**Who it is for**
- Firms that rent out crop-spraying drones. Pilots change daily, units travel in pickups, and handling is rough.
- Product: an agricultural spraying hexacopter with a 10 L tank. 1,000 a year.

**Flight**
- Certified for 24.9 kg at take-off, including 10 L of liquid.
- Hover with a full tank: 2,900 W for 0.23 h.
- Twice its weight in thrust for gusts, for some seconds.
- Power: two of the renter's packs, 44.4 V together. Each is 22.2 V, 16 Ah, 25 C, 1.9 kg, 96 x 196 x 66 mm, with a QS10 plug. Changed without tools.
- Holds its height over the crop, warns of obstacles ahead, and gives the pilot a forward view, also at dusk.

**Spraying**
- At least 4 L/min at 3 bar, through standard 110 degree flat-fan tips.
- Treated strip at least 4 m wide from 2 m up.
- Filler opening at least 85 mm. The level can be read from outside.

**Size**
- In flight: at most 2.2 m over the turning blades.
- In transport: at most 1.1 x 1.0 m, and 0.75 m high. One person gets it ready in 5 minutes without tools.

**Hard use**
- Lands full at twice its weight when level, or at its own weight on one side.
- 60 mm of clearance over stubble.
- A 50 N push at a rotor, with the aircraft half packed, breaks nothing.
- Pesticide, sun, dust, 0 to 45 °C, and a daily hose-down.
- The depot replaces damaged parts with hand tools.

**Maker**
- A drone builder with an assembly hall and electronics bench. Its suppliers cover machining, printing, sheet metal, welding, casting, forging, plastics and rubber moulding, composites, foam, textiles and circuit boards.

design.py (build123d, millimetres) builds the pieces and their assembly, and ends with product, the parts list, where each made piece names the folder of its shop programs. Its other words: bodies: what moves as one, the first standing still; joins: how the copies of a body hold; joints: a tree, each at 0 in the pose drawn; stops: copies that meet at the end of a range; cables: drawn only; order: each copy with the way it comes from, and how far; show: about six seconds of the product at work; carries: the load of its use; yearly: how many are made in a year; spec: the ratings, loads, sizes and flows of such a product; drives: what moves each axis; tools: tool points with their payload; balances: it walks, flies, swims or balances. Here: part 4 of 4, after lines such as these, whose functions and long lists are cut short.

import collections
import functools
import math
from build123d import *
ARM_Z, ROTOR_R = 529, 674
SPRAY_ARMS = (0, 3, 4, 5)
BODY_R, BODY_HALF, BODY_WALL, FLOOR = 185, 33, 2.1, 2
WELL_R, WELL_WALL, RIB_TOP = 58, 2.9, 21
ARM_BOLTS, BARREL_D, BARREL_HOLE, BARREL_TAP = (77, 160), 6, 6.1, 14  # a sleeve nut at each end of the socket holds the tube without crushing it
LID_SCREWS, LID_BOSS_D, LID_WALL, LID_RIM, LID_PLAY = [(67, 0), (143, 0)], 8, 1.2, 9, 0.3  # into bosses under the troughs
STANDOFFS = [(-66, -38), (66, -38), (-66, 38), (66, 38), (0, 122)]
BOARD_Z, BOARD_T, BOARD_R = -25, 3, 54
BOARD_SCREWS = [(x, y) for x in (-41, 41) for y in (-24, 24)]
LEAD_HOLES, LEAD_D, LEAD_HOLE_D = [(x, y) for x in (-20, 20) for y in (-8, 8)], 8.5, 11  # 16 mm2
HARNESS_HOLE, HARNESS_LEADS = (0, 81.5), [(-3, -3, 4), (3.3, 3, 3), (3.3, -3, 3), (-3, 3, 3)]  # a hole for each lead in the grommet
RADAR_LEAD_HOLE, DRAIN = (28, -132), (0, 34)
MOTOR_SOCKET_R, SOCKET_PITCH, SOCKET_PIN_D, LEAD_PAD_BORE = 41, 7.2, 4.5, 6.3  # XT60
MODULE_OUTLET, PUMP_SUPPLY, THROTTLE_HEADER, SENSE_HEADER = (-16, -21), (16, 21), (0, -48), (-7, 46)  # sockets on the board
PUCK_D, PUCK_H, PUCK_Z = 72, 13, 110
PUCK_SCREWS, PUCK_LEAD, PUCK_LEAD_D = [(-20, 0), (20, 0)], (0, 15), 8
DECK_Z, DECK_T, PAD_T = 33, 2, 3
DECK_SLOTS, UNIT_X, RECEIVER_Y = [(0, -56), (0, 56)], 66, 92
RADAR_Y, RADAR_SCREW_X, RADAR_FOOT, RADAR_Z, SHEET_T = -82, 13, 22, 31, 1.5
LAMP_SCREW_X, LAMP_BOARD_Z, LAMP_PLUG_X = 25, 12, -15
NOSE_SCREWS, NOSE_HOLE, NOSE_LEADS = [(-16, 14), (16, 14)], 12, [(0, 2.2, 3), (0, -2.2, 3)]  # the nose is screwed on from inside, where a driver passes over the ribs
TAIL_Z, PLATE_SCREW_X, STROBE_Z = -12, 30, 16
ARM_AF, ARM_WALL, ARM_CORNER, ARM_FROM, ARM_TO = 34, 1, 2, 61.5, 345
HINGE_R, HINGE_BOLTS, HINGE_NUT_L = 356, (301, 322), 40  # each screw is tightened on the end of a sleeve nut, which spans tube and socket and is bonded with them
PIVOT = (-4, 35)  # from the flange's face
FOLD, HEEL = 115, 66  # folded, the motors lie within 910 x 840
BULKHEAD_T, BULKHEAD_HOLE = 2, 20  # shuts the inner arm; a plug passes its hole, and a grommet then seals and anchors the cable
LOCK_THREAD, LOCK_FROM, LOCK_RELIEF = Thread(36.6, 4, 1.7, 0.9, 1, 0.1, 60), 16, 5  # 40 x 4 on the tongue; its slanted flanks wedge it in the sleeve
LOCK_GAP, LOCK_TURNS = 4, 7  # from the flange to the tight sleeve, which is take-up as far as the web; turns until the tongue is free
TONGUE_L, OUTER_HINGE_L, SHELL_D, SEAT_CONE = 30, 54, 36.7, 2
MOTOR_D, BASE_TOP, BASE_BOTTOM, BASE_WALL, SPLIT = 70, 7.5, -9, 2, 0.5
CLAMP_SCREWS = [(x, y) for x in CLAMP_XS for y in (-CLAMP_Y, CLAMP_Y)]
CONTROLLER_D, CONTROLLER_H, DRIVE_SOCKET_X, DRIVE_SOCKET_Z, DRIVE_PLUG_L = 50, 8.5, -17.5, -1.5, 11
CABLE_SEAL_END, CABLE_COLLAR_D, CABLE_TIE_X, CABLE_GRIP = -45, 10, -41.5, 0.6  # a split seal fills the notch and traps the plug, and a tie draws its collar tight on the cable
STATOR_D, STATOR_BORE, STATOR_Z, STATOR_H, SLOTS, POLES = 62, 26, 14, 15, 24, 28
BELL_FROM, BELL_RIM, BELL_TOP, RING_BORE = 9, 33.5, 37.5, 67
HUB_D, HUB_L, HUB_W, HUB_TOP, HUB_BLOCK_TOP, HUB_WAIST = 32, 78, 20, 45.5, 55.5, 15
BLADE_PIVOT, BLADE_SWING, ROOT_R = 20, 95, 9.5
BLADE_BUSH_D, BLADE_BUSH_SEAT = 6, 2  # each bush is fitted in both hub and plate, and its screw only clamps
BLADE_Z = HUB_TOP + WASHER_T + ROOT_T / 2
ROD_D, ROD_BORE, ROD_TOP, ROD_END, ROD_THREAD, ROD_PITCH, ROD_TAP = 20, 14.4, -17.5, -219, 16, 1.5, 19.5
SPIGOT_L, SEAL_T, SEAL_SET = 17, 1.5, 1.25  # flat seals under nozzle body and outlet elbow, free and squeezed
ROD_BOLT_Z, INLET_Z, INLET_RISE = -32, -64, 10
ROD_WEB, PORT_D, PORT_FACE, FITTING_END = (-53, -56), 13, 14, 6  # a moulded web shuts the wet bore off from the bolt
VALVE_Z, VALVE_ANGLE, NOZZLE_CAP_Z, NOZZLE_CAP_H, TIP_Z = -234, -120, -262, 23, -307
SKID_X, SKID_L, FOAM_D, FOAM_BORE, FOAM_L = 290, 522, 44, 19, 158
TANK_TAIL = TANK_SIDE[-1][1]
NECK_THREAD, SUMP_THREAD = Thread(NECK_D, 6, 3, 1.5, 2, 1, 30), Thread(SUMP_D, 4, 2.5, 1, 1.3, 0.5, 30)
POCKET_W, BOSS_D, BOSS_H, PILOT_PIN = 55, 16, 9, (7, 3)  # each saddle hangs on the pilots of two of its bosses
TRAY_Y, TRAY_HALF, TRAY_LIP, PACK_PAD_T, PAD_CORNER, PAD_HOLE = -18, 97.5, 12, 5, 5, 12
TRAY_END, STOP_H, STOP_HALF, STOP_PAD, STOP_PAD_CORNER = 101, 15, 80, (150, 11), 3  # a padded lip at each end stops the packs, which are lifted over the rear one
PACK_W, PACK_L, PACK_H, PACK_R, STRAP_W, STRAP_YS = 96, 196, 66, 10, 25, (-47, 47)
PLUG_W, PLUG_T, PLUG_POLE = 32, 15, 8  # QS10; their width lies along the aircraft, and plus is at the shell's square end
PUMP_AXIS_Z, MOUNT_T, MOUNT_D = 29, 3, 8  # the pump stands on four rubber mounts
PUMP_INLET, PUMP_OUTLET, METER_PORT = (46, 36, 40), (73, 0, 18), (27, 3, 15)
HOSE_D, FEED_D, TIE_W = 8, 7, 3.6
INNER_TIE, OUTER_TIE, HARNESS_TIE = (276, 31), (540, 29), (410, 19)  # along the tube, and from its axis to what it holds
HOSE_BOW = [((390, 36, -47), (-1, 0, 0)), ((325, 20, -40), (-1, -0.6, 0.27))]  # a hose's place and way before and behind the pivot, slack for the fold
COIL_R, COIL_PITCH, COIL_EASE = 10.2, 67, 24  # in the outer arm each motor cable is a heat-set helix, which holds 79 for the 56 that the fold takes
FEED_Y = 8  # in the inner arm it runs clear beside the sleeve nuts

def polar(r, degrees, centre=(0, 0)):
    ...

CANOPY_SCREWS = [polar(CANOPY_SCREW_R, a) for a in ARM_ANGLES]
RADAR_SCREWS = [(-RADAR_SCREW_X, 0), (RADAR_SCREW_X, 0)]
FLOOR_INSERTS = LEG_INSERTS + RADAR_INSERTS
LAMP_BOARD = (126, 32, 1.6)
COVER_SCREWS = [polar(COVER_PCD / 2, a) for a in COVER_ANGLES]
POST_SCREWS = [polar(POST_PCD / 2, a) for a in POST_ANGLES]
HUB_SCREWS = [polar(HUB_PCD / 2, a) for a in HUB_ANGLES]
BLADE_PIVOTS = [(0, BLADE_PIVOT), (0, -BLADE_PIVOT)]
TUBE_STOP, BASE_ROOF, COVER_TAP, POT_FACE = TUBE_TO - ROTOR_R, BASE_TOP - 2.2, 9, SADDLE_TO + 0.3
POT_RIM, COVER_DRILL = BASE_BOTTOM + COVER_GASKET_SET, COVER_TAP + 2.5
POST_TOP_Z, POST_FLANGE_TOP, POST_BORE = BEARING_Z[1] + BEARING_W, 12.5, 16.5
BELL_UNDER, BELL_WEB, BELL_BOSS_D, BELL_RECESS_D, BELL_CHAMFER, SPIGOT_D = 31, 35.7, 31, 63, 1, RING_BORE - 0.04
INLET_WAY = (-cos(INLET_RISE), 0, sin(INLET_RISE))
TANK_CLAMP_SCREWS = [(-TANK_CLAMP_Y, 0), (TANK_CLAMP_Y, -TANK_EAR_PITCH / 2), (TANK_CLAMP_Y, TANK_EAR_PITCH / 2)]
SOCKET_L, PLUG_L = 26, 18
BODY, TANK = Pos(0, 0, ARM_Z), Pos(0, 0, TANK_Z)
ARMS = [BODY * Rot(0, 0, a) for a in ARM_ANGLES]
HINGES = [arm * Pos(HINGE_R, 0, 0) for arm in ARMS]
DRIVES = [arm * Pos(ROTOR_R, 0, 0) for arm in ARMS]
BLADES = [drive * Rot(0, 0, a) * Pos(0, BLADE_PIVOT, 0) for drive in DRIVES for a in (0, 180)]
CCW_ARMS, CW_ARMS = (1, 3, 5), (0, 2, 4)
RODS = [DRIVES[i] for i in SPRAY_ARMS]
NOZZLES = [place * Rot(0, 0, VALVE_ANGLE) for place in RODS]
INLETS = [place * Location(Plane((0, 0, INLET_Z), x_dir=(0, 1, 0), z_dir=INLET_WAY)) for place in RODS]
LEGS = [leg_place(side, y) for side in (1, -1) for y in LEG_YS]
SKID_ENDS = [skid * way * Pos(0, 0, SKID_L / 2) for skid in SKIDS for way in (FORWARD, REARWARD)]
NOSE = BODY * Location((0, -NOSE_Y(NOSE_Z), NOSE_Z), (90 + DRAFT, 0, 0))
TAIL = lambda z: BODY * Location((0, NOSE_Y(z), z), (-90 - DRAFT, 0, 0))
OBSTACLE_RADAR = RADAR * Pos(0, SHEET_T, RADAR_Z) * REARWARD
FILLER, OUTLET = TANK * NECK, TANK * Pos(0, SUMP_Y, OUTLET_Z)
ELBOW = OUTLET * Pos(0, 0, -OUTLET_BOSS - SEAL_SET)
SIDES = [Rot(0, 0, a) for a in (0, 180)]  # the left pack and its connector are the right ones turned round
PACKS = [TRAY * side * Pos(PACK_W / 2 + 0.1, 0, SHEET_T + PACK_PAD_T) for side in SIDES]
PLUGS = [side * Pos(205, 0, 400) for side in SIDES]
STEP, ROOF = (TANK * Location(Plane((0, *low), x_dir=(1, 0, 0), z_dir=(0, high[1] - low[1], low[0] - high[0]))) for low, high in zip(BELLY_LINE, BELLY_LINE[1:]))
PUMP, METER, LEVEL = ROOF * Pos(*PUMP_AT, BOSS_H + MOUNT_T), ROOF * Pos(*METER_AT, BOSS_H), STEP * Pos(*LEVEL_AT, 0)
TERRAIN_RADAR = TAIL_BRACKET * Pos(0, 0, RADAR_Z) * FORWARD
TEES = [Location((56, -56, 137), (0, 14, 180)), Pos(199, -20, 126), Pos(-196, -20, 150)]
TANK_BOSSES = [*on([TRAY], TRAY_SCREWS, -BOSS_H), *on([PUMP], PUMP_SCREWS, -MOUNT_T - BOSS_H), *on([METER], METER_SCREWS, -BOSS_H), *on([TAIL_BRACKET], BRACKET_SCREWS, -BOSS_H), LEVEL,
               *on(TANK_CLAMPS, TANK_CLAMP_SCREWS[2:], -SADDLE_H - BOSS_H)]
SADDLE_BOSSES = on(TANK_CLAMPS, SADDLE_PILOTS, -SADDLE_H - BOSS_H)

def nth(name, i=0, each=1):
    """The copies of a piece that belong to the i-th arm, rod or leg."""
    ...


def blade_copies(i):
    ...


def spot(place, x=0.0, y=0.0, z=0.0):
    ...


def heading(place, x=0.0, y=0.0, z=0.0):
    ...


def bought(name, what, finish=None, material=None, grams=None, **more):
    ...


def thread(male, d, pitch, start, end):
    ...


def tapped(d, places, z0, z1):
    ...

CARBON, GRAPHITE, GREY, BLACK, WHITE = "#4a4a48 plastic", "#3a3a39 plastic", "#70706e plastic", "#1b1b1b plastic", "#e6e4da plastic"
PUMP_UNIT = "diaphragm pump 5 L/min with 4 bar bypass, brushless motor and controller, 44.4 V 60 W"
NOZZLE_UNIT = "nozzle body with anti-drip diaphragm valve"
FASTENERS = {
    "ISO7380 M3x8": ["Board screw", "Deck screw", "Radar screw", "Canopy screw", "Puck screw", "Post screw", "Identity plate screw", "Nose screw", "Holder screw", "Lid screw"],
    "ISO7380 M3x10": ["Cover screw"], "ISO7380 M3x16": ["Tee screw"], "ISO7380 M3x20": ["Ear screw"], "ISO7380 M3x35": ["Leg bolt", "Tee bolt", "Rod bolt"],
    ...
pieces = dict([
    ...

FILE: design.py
    bought("Main fuse", "slow bolted fuse 250 A 70 V, with two M8 board studs", BLACK, grams=60),
    bought("Flight controller", "flight controller for spraying drones, 5 V 5 W", BLACK, grams=85),
    bought("Power module", "power module 44.4 V to 12 V 3 A and 5 V 3 A, fused", BLACK, grams=40),
    bought("Bus hub", "CAN bus hub 12 V 0.5 W", BLACK, grams=25),
    bought("Receiver", "control and video radio 2.4 GHz, 12 V 4 W", BLACK, grams=30),
    bought("Antenna puck", "satellite receiver with compass, 5 V 0.5 W", "#303030 plastic", grams=45, threads=tapped(3, PUCK_SCREWS, 0, 7)),
    bought("Obstacle radar", "obstacle radar 24 GHz, 12 V 2 W", BLACK, grams=45, threads=tapped(3, RADAR_SCREWS, 0, 8)),
    bought("Terrain radar", "terrain radar 24 GHz, 12 V 2 W", BLACK, grams=75, threads=tapped(3, RADAR_SCREWS, 0, 8)),
    bought("Camera", "camera module 12 V 1 W", "#b9b9d0 plastic", grams=10),
    bought("Lamp lens", "LED collimator lens 24", "#ecece6 plastic", "acrylic"),
    bought("Strobe", "LED strobe 12 V 1 W, M8 stem", "clear", "PC", 4, threads=[thread(True, 8, 1.25, (0, 0, 0), (0, 0, -10))]),
    bought("Pump", PUMP_UNIT, BLACK, grams=300),
    bought("Pump rotor", PUMP_UNIT, "steel", grams=80),
    bought("Pump mount", "anti-vibration grommet 8 with steel sleeve and washer, M4", "black rubber", "rubber EPDM", 2),
    bought("Flow meter", "turbine flow meter 0.3 to 6 L/min, 5 V, push-in 8", BLACK, "acetal (POM)", 22),
    bought("Level switch", "capacitive level switch 5 V", BLACK, grams=8),
    bought("Hose tee", "push-in tee 8", BLACK, "acetal (POM)"),
    bought("Inlet fitting", "push-in fitting 8, M8 x 1 taper with sealant", BLACK, "acetal (POM)", threads=[thread(True, 8, 1, (0, 0, PORT_FACE), (0, 0, FITTING_END))]),
    bought("Outlet elbow", "swivelling push-in elbow 12, M12 x 1.5", BLACK, "acetal (POM)", threads=[thread(True, 12, 1.5, (0, 0, 0), (0, 0, 13))]),
    bought("Nozzle body", NOZZLE_UNIT, BLACK, "PP", threads=[thread(True, ROD_THREAD, ROD_PITCH, (0, 0, ROD_END - SEAL_SET), (0, 0, ROD_END + SPIGOT_L)), thread(True, 22, 2, (0, 0, NOZZLE_CAP_Z), (0, 0, NOZZLE_CAP_Z - 12))]),
    bought("Nozzle valve", NOZZLE_UNIT, BLACK, "PP"),
    bought("Nozzle cap", "winged nozzle cap", "#4fb054 plastic", "PP", threads=[thread(False, 22, 2, (0, 0, 0), (0, 0, -14))]),
    bought("Nozzle tip", "keyed flat-fan nozzle tip 110-03", BLACK, "acetal (POM)"),
    bought("Rod seal", "flat seal 16 x 20 x 1.5", "black rubber", "rubber EPDM"),
    bought("Elbow seal", "flat seal 12 x 18 x 1.5", "black rubber", "rubber EPDM"),
    bought("Nozzle seal", "nozzle cap seal 13 x 20 x 2.4", "black rubber", "rubber EPDM"),
    bought("Filler strainer", "basket strainer 113 with stainless mesh", "white plastic", "PP", 25),
    bought("Outlet filter", "cone strainer, stainless, 50 mesh", "white plastic", "PP"),
    bought("Outlet seal", "ORING 34x4", "black rubber", "rubber EPDM"),
    *(bought(name, "umbrella valve 10", "black rubber", "silicone") for name in ("Vent valve", "Drain valve")),
    bought("Tank boss", "spin-weld boss with brass thread M4", "#dcdad0 plastic", "HDPE", 3, threads=tapped(4, [(0, 0)], BOSS_H, 1)),
    bought("Saddle boss", "spin-weld boss with pilot and brass thread M4", "#dcdad0 plastic", "HDPE", 3, threads=tapped(4, [(0, 0)], BOSS_H + PILOT_PIN[1], 1)),
    *(bought(name, size, "stainless steel", "stainless steel 304") for size, names in FASTENERS.items() for name in names),
])
for name, holes in {"Motor base": tapped(3, CLAMP_SCREWS, SPLIT, BASE_TOP) + tapped(3, COVER_SCREWS, POT_RIM, POT_RIM + COVER_TAP),
                    "Stator post": tapped(3, POST_SCREWS, BASE_TOP, POST_FLANGE_TOP),
                    "Rotor bell": tapped(3, HUB_SCREWS, BELL_UNDER, BELL_TOP), "Propeller hub": tapped(4, BLADE_PIVOTS, 0, HUB_TOP - BELL_TOP - BLADE_BUSH_SEAT),
                    "Drop rod": [thread(False, ROD_THREAD, ROD_PITCH, (0, 0, ROD_END), (0, 0, ROD_END + ROD_TAP)), thread(False, 8, 1, *(Vector(0, 0, INLET_Z) + Vector(INLET_WAY) * r for r in (PORT_FACE, FITTING_END)))]}.items():
    pieces[name]["threads"] = holes

UP, DOWN = [0, 0, 1], [0, 0, -1]
bodies, joins, joints, stops, drives = {"frame": []}, [], [], [], []


def put(names, way=None, travel=30, **more):
    return {"put": [names] if isinstance(names, str) else names, **({"from": way, "travel": travel} if way else {}), **more}


def group(name, steps, way, travel, **more):
    return [{"group": name, "steps": steps}, put("@" + name, way, travel, **more)]


def folded(n):
    """What is done before an arm folds: its sleeve is backed off the tongue and its blades are laid side by side."""
    return {f"lock {n}": 360 * LOCK_TURNS, f"blade {n}a": 84, f"blade {n}b": -84}

def build_arm(i):
    """Enters one arm's bodies, joins and joints, and gives the steps that build it and bolt it in."""
    n, arm, drive = i + 1, ARMS[i], DRIVES[i]
    ahead = n % 6 + 1  # the motor ends its fold beside this arm's hinge, so this arm is swung aside first
    one, some = (lambda name: f"{name}-{n}"), (lambda name, each: nth(name, i, each))
    out, inward = heading(arm, 1), heading(arm, -1)
    outer_rings, inner_rings, blades, washers = some("Bearing outer ring", 2), some("Bearing inner ring", 2), blade_copies(i), some("Blade washer", 4)
    phase_pins, drag, seals = some("Phase pin", 3), some("Drag washer", 2), some("Cable seal", 2)
    bodies[f"arm {n}"] = [*map(one, ("Outer hinge", "Outer arm", "Motor base", "Motor clamp", "Stator post", "Stator", "Winding", "Motor controller", "Drive plug", "Base cover", "Bearing spring")),
                          one("Cover gasket"), one("Seal tie"), *seals, *some("Cover nut", 2),
                          *some("Tube pin", 2), *some("Motor clamp screw", 4), *some("Post screw", 3), *some("Cover screw", 3), *some("Phase grommet", 3), *phase_pins, *outer_rings]
    bodies[f"sleeve {n}"] = [one("Lock sleeve"), one("Sleeve ring")]
    bodies[f"rotor {n}"] = [*map(one, ("Rotor shaft", "Rotor bell", "Magnet ring", "Bearing spacer", "Bearing shim", "Shaft clip", "Propeller hub", "Hub plate")),
                            *inner_rings, *some("Hub screw", 4), *some("Blade bush", 2), *washers, *some("Blade spring", 2), *some("Blade screw", 2)]
    joins.extend([[one(a), one(b), how] for a, b, how in (
        ("Arm boot", "Inner arm", "press"), ("Inner hinge", "Inner arm", "glue"), ("Arm grommet", "Inner hinge", "snap"), ("Outer arm", "Outer hinge", "glue"),
        ("Motor base", "Outer arm", "clamp"), ("Motor clamp", "Outer arm", "clamp"), ("Stator", "Stator post", "glue"), ("Motor controller", "Base cover", "glue"),
        ("Rotor shaft", "Rotor bell", "press"), ("Magnet ring", "Rotor bell", "glue"), ("Motor plug", "Motor socket", "press"), ("Drive plug", "Motor controller", "press"))])
    joins.extend([[one("Motor socket"), "Distribution board-1", "solder"], [one("Channel gasket"), one("Channel lid"), "glue"], [outer_rings[0], one("Stator post"), "glue"]])
    for names, to, how in ((inner_rings, "Rotor shaft", "press"), (some("Tube pin", 2), "Outer hinge", "press"), (some("Phase grommet", 3), "Motor base", "snap"),
                           (phase_pins, "Winding", "solder"), (phase_pins, "Motor controller", "press"), (some("Cover nut", 2), "Base cover", "press"), (seals, "Seal tie", "tie"),
                           (some("Hinge nut", 2), "Inner hinge", "glue")):
        joins.extend([name, one(to), how] for name in names)
    joints.extend([
        {"name": f"fold {n}", "type": "hinge", "on": "frame", "moves": f"arm {n}", "at": spot(HINGES[i], *PIVOT), "axis": UP, "range": [0, FOLD],
         "after": {**folded(n), **folded(ahead), f"fold {ahead}": 60}, "holds_by": [drag[0], one("Outer hinge")]},
        {"name": f"lock {n}", "type": "screw", "on": f"arm {n}", "moves": f"sleeve {n}", "at": spot(HINGES[i], TONGUE_L), "axis": out, "pitch": LOCK_THREAD.pitch,
         "range": [0, 360 * LOCK_TURNS], "comes_out": True},  # off the tongue's thread, the sleeve stays on the outer arm
        {"name": f"rotor {n}", "type": "hinge", "on": f"arm {n}", "moves": f"rotor {n}", "at": spot(drive, z=STATOR_Z + 3), "axis": UP if i in CCW_ARMS else DOWN}])
    stops.extend({"joint": f"fold {n}", "at": at, "between": [one("Outer hinge"), one("Inner hinge")]} for at in (0, FOLD))
    drives.append({"joint": f"rotor {n}", "by": [one("Stator"), one("Magnet ring")], "rated": 2.6, "peak": 3.2, "speed": 6400 * 6, "brake": False})
    for k, name in enumerate((f"blade {n}a", f"blade {n}b")):
        bodies[name] = [blades[k]]
        joints.append({"name": name, "type": "hinge", "on": f"rotor {n}", "moves": name, "at": spot(BLADES[2 * i + k], z=BLADE_Z), "axis": UP,
                       "range": [-BLADE_SWING, BLADE_SWING], "holds_by": [washers[2 * k + 1], blades[k]]})
        stops.extend({"joint": name, "at": at, "between": [blades[k], one("Propeller hub")]} for at in (-BLADE_SWING, BLADE_SWING))
    # The cable is drawn out of the tube for this, and draws itself back as the drive goes on
    cover = [put(one("Base cover")), put(some("Cover nut", 2), UP, 5), put(one("Cover gasket"), UP, 10), put(one("Motor controller"), UP, 15), put(one("Drive plug"), inward, 25),
             put(seals[1], inward, 10), put(seals[0], UP, 10), put(one("Seal tie"), in_place="tied")]
    # Each bearing is pressed onto the shaft by its inner ring, and its outer ring slides into the post
    motor = [put(one("Motor base")), put(some("Phase grommet", 3), UP, 10),
             *group(f"stator {n}", [put(one("Stator post")), put([one("Stator"), one("Winding")], UP, 25), put(phase_pins, DOWN, 5), put(one("Bearing spring"), UP, 10)], UP, 20),
             put(some("Post screw", 3), DOWN),
             *group(f"bell {n}", [put(one("Rotor bell")), put(one("Rotor shaft"), UP, 45), put([outer_rings[1], inner_rings[1]], DOWN, 35), put(one("Bearing spacer"), DOWN, 30),
                                  put(one("Magnet ring"), DOWN, 40)], UP, 40),
             put([outer_rings[0], inner_rings[0]], DOWN, 20), put(one("Bearing shim"), DOWN, 20), put(one("Shaft clip"), path=[[round(11 * v, 3) for v in out], [0, 0, -25]]),
             *group(f"cover {n}", cover, DOWN, 20), put(some("Cover screw", 3), DOWN)]
    outer_arm = [put(one("Outer hinge")), put(one("Outer arm"), out, 60), put(some("Tube pin", 2)[0], UP, 10), put(some("Tube pin", 2)[1], DOWN, 10),
                 put(one("Pivot bush"), UP, 40), put(drag[0], UP, 5), put(drag[1], DOWN, 5)]
    steps = [put(one("Inner arm")), *group(f"hinge {n}", [put(one("Inner hinge")), put(one("Arm grommet"), out, 35)], out, 80),
             put(some("Hinge nut", 2), DOWN, 45), put(some("Hinge bolt", 2), UP, 15), put(one("Arm boot"), inward, 150),
             *group(f"outer arm {n}", outer_arm, out, 45), put(one("Pivot bolt"), UP, 55), put(one("Pivot nut"), DOWN, 12),
             *group(f"sleeve {n}", [put(one("Lock sleeve")), put(one("Sleeve ring"), out, 10)], None, 0,
                    path=[[round(far * v, 3) for v in out] for far in (LOCK_TURNS * LOCK_THREAD.pitch, 270)], lead=LOCK_THREAD.pitch, at=spot(HINGES[i])),
             *group(f"drive {n}", motor, None, 0, path=[[0, 0, 2], [round(50 * v, 3) for v in out]]), put(one("Motor clamp"), DOWN, 20), put(some("Motor clamp screw", 4), DOWN)]
    nuts, screws = some("Arm nut", 2), some("Arm screw", 2)
    return [*group(f"arm {n}", steps, out, 130), put(nuts[0], UP, 65), put(screws[0], DOWN), put(nuts[1], DOWN, 55), put(screws[1], UP), put(one("Motor plug"), UP, 50),
            *group(f"lid {n}", [put(one("Channel lid")), put(one("Channel gasket"), UP, 12)], DOWN, 15), put(some("Lid screw", 2), DOWN, 15)]


def build_propeller(i):
    one, some = (lambda name: f"{name}-{i + 1}"), (lambda name, each: nth(name, i, each))
    return [put(one("Propeller hub"), UP, 10), put(some("Hub screw", 4), UP), put(some("Blade bush", 2), UP, 12), put(some("Blade washer", 4)[::2], UP, 12), put(blade_copies(i), UP),
            put(some("Blade washer", 4)[1::2], UP, 5), put(some("Blade spring", 2), UP, 5), put(one("Hub plate"), UP, 5), put(some("Blade screw", 2), UP)]


def build_rod(k):
    one, place = (lambda name: f"{name}-{k + 1}"), RODS[k]
    bodies[f"arm {SPRAY_ARMS[k] + 1}"] += [*nth("Holder screw", k, 2), *map(one, ("Rod holder", "Drop rod", "Rod bolt", "Rod nut", "Inlet fitting", "Rod seal", "Outer hose tie",
                                                                                    "Nozzle body", "Nozzle valve", "Nozzle seal", "Nozzle tip", "Nozzle cap"))]
    joins.extend([one(f"{end} hose tie"), f"{end} arm-{SPRAY_ARMS[k] + 1}", "tie"] for end in ("Inner", "Outer"))
    steps = [put(one("Drop rod")), put(one("Inlet fitting"), heading(INLETS[k], z=1), 12),
             put(one("Rod seal"), DOWN, 5), put([one("Nozzle body"), one("Nozzle valve")], DOWN, 25),
             put(one("Nozzle seal"), DOWN, 5), put(one("Nozzle tip"), DOWN, 10), put(one("Nozzle cap"), DOWN, 50)]
    return [put(one("Rod holder"), DOWN, 10), put(nth("Holder screw", k, 2), DOWN, 45), *group(f"rod {k + 1}", steps, DOWN, 35),
            put(one("Rod bolt"), heading(place, y=1), 45), put(one("Rod nut"), heading(place, y=-1), 12)]


def build_leg(k):
    one, leg = (lambda name: f"{name}-{k + 1}"), LEGS[k]
    joins.append([one("Leg socket"), one("Leg"), "clamp"])
    return [put(one("Leg socket"), DOWN, 10), put(nth("Leg socket screw", k, 4), DOWN, 70), put(one("Leg"), heading(leg, z=-1), 60),
            put([*nth("Ear screw", k, 2), one("Leg bolt")], heading(leg, y=1), 40), put([*nth("Ear nut", k, 2), one("Leg nut")], heading(leg, y=-1), 12)]


def build_foot(k):
    one, halves, out, inward = (lambda name: f"{name}-{k + 1}"), nth("Tee clamp", k, 2), heading(LEGS[k], 1), heading(LEGS[k], -1)
    skid, end = f"Skid-{k // 2 + 1}", heading(SKID_ENDS[k], z=1)
    joins.extend([*([half, one("Leg"), "clamp"] for half in halves), [one("Skid sleeve"), skid, "press"], [one("Skid plug"), skid, "press"]])
    return [put(halves[0], out, 15), put(halves[1], inward, 15), put([*nth("Tee screw", k, 2), *nth("Tee bolt", k, 2)], out, 40), put(nth("Tee nut", k, 4), inward, 12),
            put(one("Skid sleeve"), end, FOAM_L + 5), put(one("Skid plug"), end, 20)]


def build_tank_clamp(k):
    one, out = (lambda name: f"{name}-{k + 1}"), heading(LEGS[k], 1)
    joins.extend([one(name), one("Leg"), "clamp"] for name in ("Tank saddle", "Tank clamp"))
    return [put(one("Tank clamp"), out, 15), put(nth("Tank clamp screw", k, len(TANK_CLAMP_SCREWS)), out, 45)]


FRONT, REAR, neck_up = [0, -1, 0], [0, 1, 0], heading(FILLER, z=1)
neck_down, nose_out, tail_out, belly_out = heading(FILLER, z=-1), heading(NOSE, z=1), heading(TAIL(0), z=1), heading(LEVEL, z=1)
nose_in = heading(NOSE, z=-1)
roof_out = heading(ROOF, z=1)
tank_steps = [
    put("Tank-1"), *(put(f"{name}-{k + 1}", heading(place, z=1), 20) for name, places in (("Tank boss", TANK_BOSSES), ("Saddle boss", SADDLE_BOSSES)) for k, place in enumerate(places)),
    *(put(f"Tank saddle-{k + 1}", heading(leg, 1), 40) for k, leg in enumerate(LEGS)),
    *group("outlet", [put("Outlet cap-1"), put("Outlet filter-1", UP, 25), put("Outlet seal-1", UP, 35)], DOWN, 35, lead=SUMP_THREAD.pitch, at=spot(OUTLET)),
    put("Elbow seal-1", DOWN, 5), put("Outlet elbow-1", DOWN, 16), put("Level switch-1", belly_out, 15), put("Level switch screw-1", belly_out, 15),
    *group("pump", [put(["Pump-1", "Pump rotor-1"]), put(nth("Pump mount", 0, 4), heading(ROOF, z=-1), 10)], roof_out, 10), put(nth("Pump screw", 0, 4), roof_out, 20),
    put("Flow meter-1", roof_out, 10), put(nth("Meter screw", 0, 2), roof_out, 15),
    *group("terrain radar", [put("Radar bracket-2"), put("Terrain radar-1", DOWN, 10), put(nth("Radar screw", 1, 2), UP, 35)], REAR, 10), put(nth("Radar bracket screw", 1, 2), REAR, 40),
    put("Battery tray-1", UP, 10), put(nth("Tray screw", 0, 4), UP, 15), put("Battery pad-1", UP, 15), put(nth("Stop pad", 0, 2), UP, 15),
    put("Filler strainer-1", neck_up, 60),
    *group("filler cap", [put("Cap lid-1"), put("Vent valve-1", neck_down, 8), put("Cap ring-1", neck_up, 30), put("Cap gasket-1", neck_down, 30)], neck_up, 35, lead=NECK_THREAD.pitch, at=spot(FILLER)),
    put("Cap tether-1", in_place="threaded"),  # its ring is wound over the neck's thread before the cap goes on, and its strap folded over after
    put("Tether screw-1", neck_up, 12)]
floor_inserts = nth("Floor insert", 0, len(FLOOR_INSERTS)) + nth("Lid insert", 0, len(ARMS) * len(LID_SCREWS))
body_inserts = nth("Body insert", 0, len(CANOPY_SCREWS + STANDOFFS + BOARD_SCREWS))
floor_seals = [*nth("Lead grommet", 0, 4), "Harness grommet-1", "Radar grommet-1", "Drain valve-1"]
order = [
    put("Centre body-1"), put(floor_inserts, DOWN, 12), put(body_inserts, UP, 70), put(floor_seals, DOWN, 10),
    *group("board", [put("Distribution board-1"), put([*nth("Motor socket", 0, 6), "Main fuse-1"], UP, 10)], UP, 70), put(nth("Board screw", 0, 4), UP, 70),
    put("Identity plate-1", tail_out, 5), put(nth("Identity plate screw", 0, 2), tail_out, 12), put(nth("Identity plate nut", 0, 2), path=[[0, -7, 0.07], [0, 0, 55]]),
    put("Strobe-1", tail_out, 15), put("Strobe nut-1", path=[[0, -9, 0.09], [0, 0, 40]]),
    *group("nose", [put("Nose housing-1"), put([*nth("Nose insert", 0, 2), "Nose grommet-1"], nose_in, 8), put("Lamp board-1", nose_out, 25), put(nth("Lamp board screw", 0, 2), nose_out),
                    put([*nth("Lamp lens", 0, 2), "Camera-1"], nose_out, 25), put("Nose face-1", nose_out, 10)], nose_out, 10),
    put(nth("Nose screw", 0, 2), nose_in, 12),
    *(step for k in range(4) for step in build_leg(k)),
    *(step for k in range(4) for step in ([put(f"Skid-{k // 2 + 1}", DOWN, 10)] if k % 2 == 0 else []) + build_foot(k)),
    *(step for i in range(6) for step in build_arm(i)),
    *group("obstacle radar", [put("Radar bracket-1"), put("Obstacle radar-1", FRONT, 25), put(nth("Radar screw", 0, 2), REAR, 12)], DOWN, 10), put(nth("Radar bracket screw", 0, 2), DOWN, 55),
    *group("tank", tank_steps, DOWN, 360), *(step for k in range(4) for step in build_tank_clamp(k)),
    *(step for k in range(4) for step in build_rod(k)), put(nth("Hose tee", 0, 3), DOWN, 30),
    put([*nth("Inner hose tie", 0, 4), *nth("Outer hose tie", 0, 4), "Harness tie-1"], in_place="tied"),
    put(nth("Standoff", 0, len(STANDOFFS)), UP, 70),
    *group("deck", [put("Deck-1"), put("Controller pad-1", UP, 5), put(["Flight controller-1", "Power module-1", "Bus hub-1", "Receiver-1"], UP, 10)], UP, 20),
    put(nth("Deck screw", 0, len(STANDOFFS)), UP, 20),
    *group("canopy", [put("Canopy-1"), put("Canopy gasket-1", DOWN, 10), put("Puck seal-1", UP, 5), put("Antenna puck-1", UP, 5), put(nth("Puck screw", 0, 2), DOWN, 80)], UP, 50), put(nth("Canopy screw", 0, 6), UP, 30),
    *(step for i in range(6) for step in build_propeller(i)),
    *(put(pack, path=[[0, 0, STOP_H - SHEET_T - PACK_PAD_T + 0.5], [0, 300, 0]]) for pack in nth("Battery pack", 0, 2)), put(nth("Battery strap", 0, 2), in_place="threaded"),
    put(nth("Battery socket", 0, 2), DOWN, 20), put(nth("Battery plug", 0, 2), DOWN, 16),
]
# Inserts are knurled and set by heat, and battery plugs are plugged in ("press"); units and pads stick by foam tape ("glue"); straps and ties are drawn tight in their buckles ("tie")
joins += [
    *([name, "Centre body-1", "press"] for name in floor_inserts + body_inserts),
    *([name, "Centre body-1", "snap"] for name in floor_seals), ["Nose grommet-1", "Nose housing-1", "snap"],
    *([name, "Nose housing-1", "press"] for name in nth("Nose insert", 0, 2)), ["Harness tie-1", "Leg-2", "tie"],
    *([name, "Deck-1", "glue"] for name in ("Controller pad-1", "Power module-1", "Bus hub-1", "Receiver-1")), ["Flight controller-1", "Controller pad-1", "glue"],
    *([name, to, "glue"] for name in (*nth("Lamp lens", 0, 2), "Camera-1") for to in ("Lamp board-1", "Nose face-1")),  # a bead of sealant fills the ring round each
    ["Nose face-1", "Nose housing-1", "glue"], ["Canopy gasket-1", "Canopy-1", "glue"], ["Main fuse-1", "Distribution board-1", "solder"],
    *([name, "Tank-1", "weld"] for name in nth("Tank boss", 0, len(TANK_BOSSES)) + nth("Saddle boss", 0, len(SADDLE_BOSSES))), *([name, "Pump-1", "snap"] for name in nth("Pump mount", 0, 4)),
    ["Vent valve-1", "Cap lid-1", "snap"], ["Cap gasket-1", "Cap ring-1", "snap"], *([pad, "Battery tray-1", "glue"] for pad in ("Battery pad-1", *nth("Stop pad", 0, 2))),
    *([strap, held, "tie"] for strap in nth("Battery strap", 0, 2) for held in (*nth("Battery pack", 0, 2), "Battery tray-1")),
    *([f"Battery plug-{n}", f"Battery socket-{n}", "press"] for n in (1, 2)),
]
bodies["pump rotor"] = ["Pump rotor-1"]
joints.append({"name": "pump", "type": "hinge", "on": "frame", "moves": "pump rotor", "at": spot(PUMP, z=PUMP_AXIS_Z), "axis": [1, 0, 0]})
drives.append({"joint": "pump", "by": ["Pump-1", "Pump rotor-1"], "rated": 0.15, "peak": 0.25, "speed": 3500 * 6, "brake": False})


def run(d, finish, *points):
    """A cable or hose through points (body, place, point, direction), the last two in that place's coordinates."""
    return {"d": d, "finish": finish, "through": [[body, spot(place, *at), heading(place, *way)] for body, place, at, way in points]}


def fixed(place, *points):
    return [("frame", place, at, way) for at, way in points]


WORLD, HOSE, RED, LEAD = Location(), "#d8d6cc plastic", "#a83228 plastic", "black rubber"
X, Y, Z, NX, NY, NZ = (1, 0, 0), (0, 1, 0), (0, 0, 1), (-1, 0, 0), (0, -1, 0), (0, 0, -1)


COIL_FROM, COIL_TO = ARM_TO + BULKHEAD_T + 1.5, ROTOR_R + CABLE_SEAL_END


def coil(share):
    """A point of the helix between the bulkhead's grommet and the drive's seal. It eases out of the tube's axis, and back into the seal's."""
    half = (COIL_TO - COIL_FROM) / 2
    wound = lambda run: run - COIL_EASE * math.tanh(run / COIL_EASE)
    run = 2 * half * min(share, 1 - share)
    opened, angle = math.tanh(run / COIL_EASE) ** 2, math.copysign(360 * (wound(half) - wound(run)) / COIL_PITCH, share - 0.5)
    return Vector(COIL_FROM + 2 * half * share, *polar(COIL_R * opened, angle)) + (0, 0, DRIVE_SOCKET_Z * (1 - opened) * (share > 0.5))


def motor_cable(i):
    arm, steps, (last, bulkhead) = ARMS[i], 36, (HINGE_BOLTS[1] - 4, ARM_TO - 1.5)
    turns = [(coil(k / steps), coil(k / steps + 0.001) - coil(k / steps - 0.001)) for k in range(1, steps)]
    outer = [*turns, (coil(1), X), ((ROTOR_R + DRIVE_SOCKET_X - DRIVE_PLUG_L, 0, DRIVE_SOCKET_Z), X)]
    return run(FEED_D, LEAD, *fixed(arm, ((MOTOR_SOCKET_R + 5, 3, 0), X), ((ARM_BOLTS[0] - 3, FEED_Y, 0), X), ((last, FEED_Y, 0), X), (((last + bulkhead) / 2, FEED_Y / 2, 0), (1, -0.7, 0)),
                                    ((bulkhead, 0, 0), X), (coil(0), X)), *((f"arm {i + 1}", arm, at, way) for at, way in outer))


def battery_leads(k):
    """One pack's pair: from the board to the socket that hangs between the legs, and from its plug back to the pack. Both sides are alike, with plus at the square end."""
    leads, bend, x = [], 3.2 * LEAD_D, LEAD_HOLES[-1][0]
    under = -BODY_HALF - 2 - bend
    for finish, y in ((RED, -PLUG_POLE), (LEAD, PLUG_POLE)):
        leads.append(run(LEAD_D, finish, *fixed(BODY * SIDES[k], ((x, y, BOARD_Z), NZ), ((x, y, -BODY_HALF - 2), NZ), ((x + bend, y, under), X), ((140, y, under + y / 4), X)),
                         *fixed(PLUGS[k], ((0, y, SOCKET_L), (0.25, 0, -1)))))
        leads.append(run(LEAD_D, finish, *fixed(PLUGS[k], ((0, y, -PLUG_L), NZ), ((-bend, y, -PLUG_L - bend), NX)), *fixed(PACKS[k], ((PACK_W / 2, y, 18.5), (-1, 0, 0.3)))))
    return leads


def arm_hose(k, *below):
    """From a drop rod's fitting along the underside of the arm, and down to a tee. It bows out under the pivot, so that folding doesn't stretch it."""
    arm, body = ARMS[SPRAY_ARMS[k]], f"arm {SPRAY_ARMS[k] + 1}"
    return run(HOSE_D, HOSE, (body, INLETS[k], (0, 0, 30), Z), (body, INLETS[k], (0, 0, 44), Z), (body, arm, (OUTER_TIE[0], 0, -OUTER_TIE[1]), NX), (body, arm, *HOSE_BOW[0]),
               *fixed(arm, HOSE_BOW[1], ((INNER_TIE[0], 0, -INNER_TIE[1]), NX)), *below)


def tee_port(k, way, entering=True):
    """A hose's end, pushed home in one of a tee's mouths."""
    points = fixed(TEES[k], *((Vector(way) * depth, Vector(way) * (-1 if entering else 1)) for depth in (24, 9)))
    return points if entering else points[::-1]


def signal(*points):
    """A sleeved lead of three to six thin cores under the canopy."""
    return run(3, LEAD, *fixed(BODY, *points))


def down_the_tail(k, *points):
    """One of the harness's leads: from the well through the floor's grommet, down the rear leg, clear of the packs' way out, and round the tank's tail."""
    dx, dy, d = HARNESS_LEADS[k]
    (x, y), (tied, away), (start, end) = (HARNESS_HOLE[0] + dx, HARNESS_HOLE[1] + dy), HARNESS_TIE, (points[:-1], points[-1])
    return run(d, LEAD, *fixed(BODY, *start, ((x, y, -4), NZ), ((x, y, -BODY_HALF - 4), NZ), ((60, y + 10, dx - BODY_HALF - 28), X)),
               *fixed(LEGS[1], ((dx, away + dy, tied + 12), NZ), ((dx, away + dy, tied - 8), NZ)),
               *fixed(TANK, ((122 + dx, 126, 14 + dy), (-0.5, 1, -0.3)), ((92 + dx, TANK_TAIL + 14 + dy, -28), (-0.5, 0, -1))), *end)


def into_the_nose(k, end, *points):
    x, y, d = NOSE_LEADS[k]
    return run(d, LEAD, *fixed(BODY, *points), *fixed(NOSE, ((x, y, -14), Z), ((x, y, 1), Z), end))


BOARD_TOP, DECK_TOP = BOARD_Z + BOARD_T, DECK_Z + DECK_T
controller = lambda x, end: (x, end * 38.5, DECK_TOP + PAD_T + 8)  # places in the rows of sockets, at the front (-1) or rear (1) end
module = lambda x, end: (x - UNIT_X, end * 28.5, DECK_TOP + 7)
hub = lambda x, end: (x + UNIT_X, end * 27.5, DECK_TOP + 6.5)
radio = lambda side: (side * 25.5, RECEIVER_Y, DECK_TOP + 6.5)

# Supply: two 22.2 V 16 Ah 25 C packs (400 A) in series, 44.4 V, through two QS10 plugs, which are the isolator, and 16 mm2 leads to the distribution board.
#   Hover takes 65 A; six drives take 270 A at their rated 1,750 W and 312 A at their peak, which plugs, leads and board bear for 10 s.
#   The link between the packs is insulated from all else, so one pack alone drives no current, and either may be plugged in first, on either side.
#   A Hall sensor in this link and a divider tell the flight controller current and voltage, by a lead of their own. It counts the charge,
#   and after 10 s holds the sum to 200 A, which is 2.1 times the weight in thrust. A 250 A fuse in the same link bears the peak too, and opens on a short.
# 44.4 V rail: six motor controllers, rated 80 A, each by one sleeved cable (two ETFE cores of 4 mm2 and the throttle pair) with an XT60 plug at each end; three bullet pins go on to each winding.
#   The pump (1.4 A, one cable with its throttle core) and the power module (1.2 A) each have a fuse and a socket on the board.
# 12 V rail, 3 A, from the power module through the bus hub: both radars, radio, lamp board and strobe, each on one lead with its data. The camera has power and video on one lead from the radio.
cables = [
    *map(motor_cable, range(6)), *battery_leads(0), *battery_leads(1),
    run(4, RED, *fixed(BODY, ((*MODULE_OUTLET, BOARD_TOP), Z), ((-14, -25, 8), (0, -0.5, 1)), ((-16, -54, DECK_Z), (-0.4, -0.4, 1)), ((-46, -60, 50), NX), (module(0, -1), Y))),
    signal(((*THROTTLE_HEADER, BOARD_TOP), Z), ((0, -56, DECK_Z), Z), (controller(0, -1), Y)),
    signal(((*SENSE_HEADER, BOARD_TOP), Z), ((-9, 48, 4), (-0.2, 0.3, 1)), ((-14, 57, DECK_Z), (0, 0.2, 1)), (controller(-7.5, 1), (0.4, -1, 0))),
    signal((module(-6, 1), Y), ((-42, 54, 46), X), (controller(-17, 1), NY)),
    signal((module(6, 1), Y), ((-50, 62, 51), (0.8, 1, 0.3)), ((0, 80, 62), X), (hub(-6, 1), NY)),
    signal((controller(17, 1), Y), ((36, 56, 45), X), (hub(-11, 1), NY)),
    signal((hub(6, 1), Y), (radio(1), NX)),
    signal((controller(-11, 1), Y), ((-46, 78, 41.5), Y), (radio(-1), X)),
    signal((controller(10, 1), Y), ((8, 54, 64), Z), ((4, 34, 84), (-0.2, -1, 0.6)), ((*PUCK_LEAD, PUCK_Z - 6), Z), ((*PUCK_LEAD, PUCK_Z), Z)),
    run(3, LEAD, *fixed(BODY, (hub(-8, -1), NY), ((36, -98, 36), (-0.3, -1, -0.4)), ((*RADAR_LEAD_HOLE, -12), NZ), ((*RADAR_LEAD_HOLE, -BODY_HALF - 4), NZ), ((46, -102, -62), (0, 1, -0.2))),
        *fixed(OBSTACLE_RADAR, ((29.5, 0, 6.5), NX))),
    into_the_nose(1, ((LAMP_PLUG_X + 3, 0, LAMP_BOARD_Z - 2), (-1, 0.3, 0.1)), (hub(4, -1), NY), ((40, -106, 34), (-0.6, -1, -0.6))),
    into_the_nose(0, ((0, 0, LAMP_BOARD_Z + LAMP_BOARD[2]), Z), ((0, RECEIVER_Y + 15.5, DECK_TOP + 6.5), Y), ((-22, 124, 44), NX), ((-54, 92, 54), NY), ((-38, 40, 60), NY),
                  ((-38, -50, 58), NY), ((-12, -112, 36), (0.3, -1, -0.5))),
    run(3, LEAD, *fixed(BODY, (hub(11, 1), Y), ((56, 114, 38), (-0.7, 1, -0.2)), ((14, 146, RIB_TOP + 4), (-0.9, 1, -0.4))), *fixed(TAIL(STROBE_Z), ((0, 0, -10), Z))),
    down_the_tail(0, ((*PUMP_SUPPLY, BOARD_TOP), Z), ((4, 36, 14), (-0.7, 0.8, 1)), ((-10, WELL_R + 2, RIB_TOP + 5), Y), [*fixed(ROOF, ((56, -204, 24), (-0.3, 1, 0.7)), ((34, -152, 42), (-1, 0.6, 0)), ((-32, -146, 42), NX)), *fixed(PUMP, ((-52, -21, PUMP_AXIS_Z), Y))]),
    down_the_tail(1, (hub(0, 1), Y), ((40, 54, 47), NX), ((15, 59, DECK_Z + 1), (-0.7, 0.7, -1)), fixed(TERRAIN_RADAR, ((-70, 0, 8), X), ((-37, 0, 8), X))),
    down_the_tail(2, (controller(3, 1), Y), ((3, 60, DECK_Z + 1), (0, 1.1, -1)), fixed(METER, ((52, -40, 24), (-0.7, 0.6, 0.7)), ((16, -8, 42), (-1, 0.7, 0)), ((0, 2, 24), NZ))),
    down_the_tail(3, (controller(-3, 1), Y), ((-3, 60, DECK_Z + 1), (0, 1.1, -1)),
                  [*fixed(ROOF, ((72, -198, 3), (-0.25, 1, 0)), ((56, -150, 5), Y), ((46, -60, 5), (-0.3, 1, 0))), *fixed(LEVEL, ((24, -40, 12), Y), ((24, -11, BOSS_H), Y))]),
    run(12, HOSE, *fixed(ELBOW, ((0, 15, -24), Y), ((0, 33, -24), Y)), *fixed(WORLD, ((19, -26, 147), (0.38, 0, 1))), *fixed(PUMP, (PUMP_INLET, NY), (Vector(PUMP_INLET) - (0, 12, 0), NY))),
    run(HOSE_D, HOSE, *fixed(PUMP, (Vector(PUMP_OUTLET) - (12, 0, 0), X), (PUMP_OUTLET, X), ((103, -29, 15), NY)), *fixed(METER, ((73, *METER_PORT[1:]), NX), (METER_PORT, NX), ((15, *METER_PORT[1:]), NX))),
    run(HOSE_D, HOSE, *fixed(METER, ((-15, *METER_PORT[1:]), NX), ((-METER_PORT[0], *METER_PORT[1:]), NX)), *fixed(WORLD, ((-66, 90, 215), (0, -0.5, -1)), ((-28, 44, 146), (1, -0.6, -0.6)), ((34, 10, 132), (1, -0.5, 0))),
        *tee_port(0, NY)),
    run(HOSE_D, HOSE, *tee_port(0, NX, False), *fixed(WORLD, ((166, -78, 128), (1, -0.1, 0))), *tee_port(1, NY)),
    run(HOSE_D, HOSE, *tee_port(0, X, False), *fixed(WORLD, ((-40, -52, 160), NX), ((-104, -66, 128), (-1, -0.5, -0.8)), ((-156, -92, 121), (-1, 0, 0.6))), *tee_port(2, NY)),
    arm_hose(0, *fixed(WORLD, ((220, 0, 446), NZ), ((255, -16, 191), (0.05, 0, -1))), *tee_port(1, X)),
    arm_hose(1, *fixed(WORLD, ((-218, 0, 446), NZ), ((-252, -14, 209), (-0.05, 0, -1))), *tee_port(2, NX)),
    arm_hose(2, *fixed(WORLD, ((-112, -184, 446), (-0.1, -0.1, -1)), ((-131, -193, 351), (-0.14, 0, -1)), ((-151, -192, 184), (0, 0.1, -1)), ((-122, -142, 122), (0.5, 1, 0)),
                       ((-102, -84, 146), (0, 1, 0.6))), *tee_port(2, X)),
    arm_hose(3, *fixed(WORLD, ((114, -204, 451), NZ), ((112, -212, 351), NZ), ((104, -210, 192), (-0.15, 0, -1)), ((88, -175, 132), (0.1, 1, -0.2)), ((116, -118, 143), (0.4, 1, 0.1)),
                       ((138, -50, 140), (0.5, 1, -0.3))), *tee_port(1, NX)),
]

spin = {**{f"rotor {n}": 1440 for n in range(1, 7)}, "pump": 1440}
stow = {name: value for n in range(1, 7) for name, value in folded(n).items()}
product = {
    "name": "Agricultural spraying hexacopter, 10 L",
    "yearly": 1000,
    "pieces": pieces,
    "bodies": bodies,
    "joins": joins,
    "joints": joints,
    "stops": stops,
    "drives": drives,
    "tools": [{"on": "Tank-1", "at": spot(TANK, 0, -65, -60), "payload_kg": 10}],
    "balances": True,
    "cables": cables,
    "order": order,
    "show": [{"move": spin, "seconds": 2.5, "steady": True}, {"move": stow, "seconds": 0.9}, {"move": {f"fold {n}": FOLD for n in range(1, 7)}, "seconds": 1.3},
             {"move": {f"fold {n}": 0 for n in range(1, 7)}, "seconds": 1.1}, {"move": dict.fromkeys(stow, 0), "seconds": 0.7}],
    "carries": [{"on": ["Tank-1"], "newtons": 100}],
    "spec": {
        "grams": 14900,  # the certified 24.9 kg less 10 kg of liquid; the pieces weigh 15.0 kg, and cables and hoses an estimated 0.75
        "volts": 44.4, "watts": 2900, "run_hours": 0.23,  # in hover with a full tank
        "flows": [{"of": "water", "bar": 0, "in": spot(FILLER, z=10), "out": spot(ELBOW, 0, 30, -24), "bore": 5},
                  {"of": "water", "bar": 3, "in": spot(INLETS[0], z=39), "out": spot(NOZZLES[0], z=TIP_Z + 3.2), "bore": 1.2}],  # the four drop rods are alike
        "loads": [{"on": f"Motor base-{n}", "newtons": 115, "way": UP, "at": spot(DRIVES[n - 1], z=BASE_TOP)} for n in range(1, 7)],  # a rotor's thrust at 6,400 rpm
    },
}
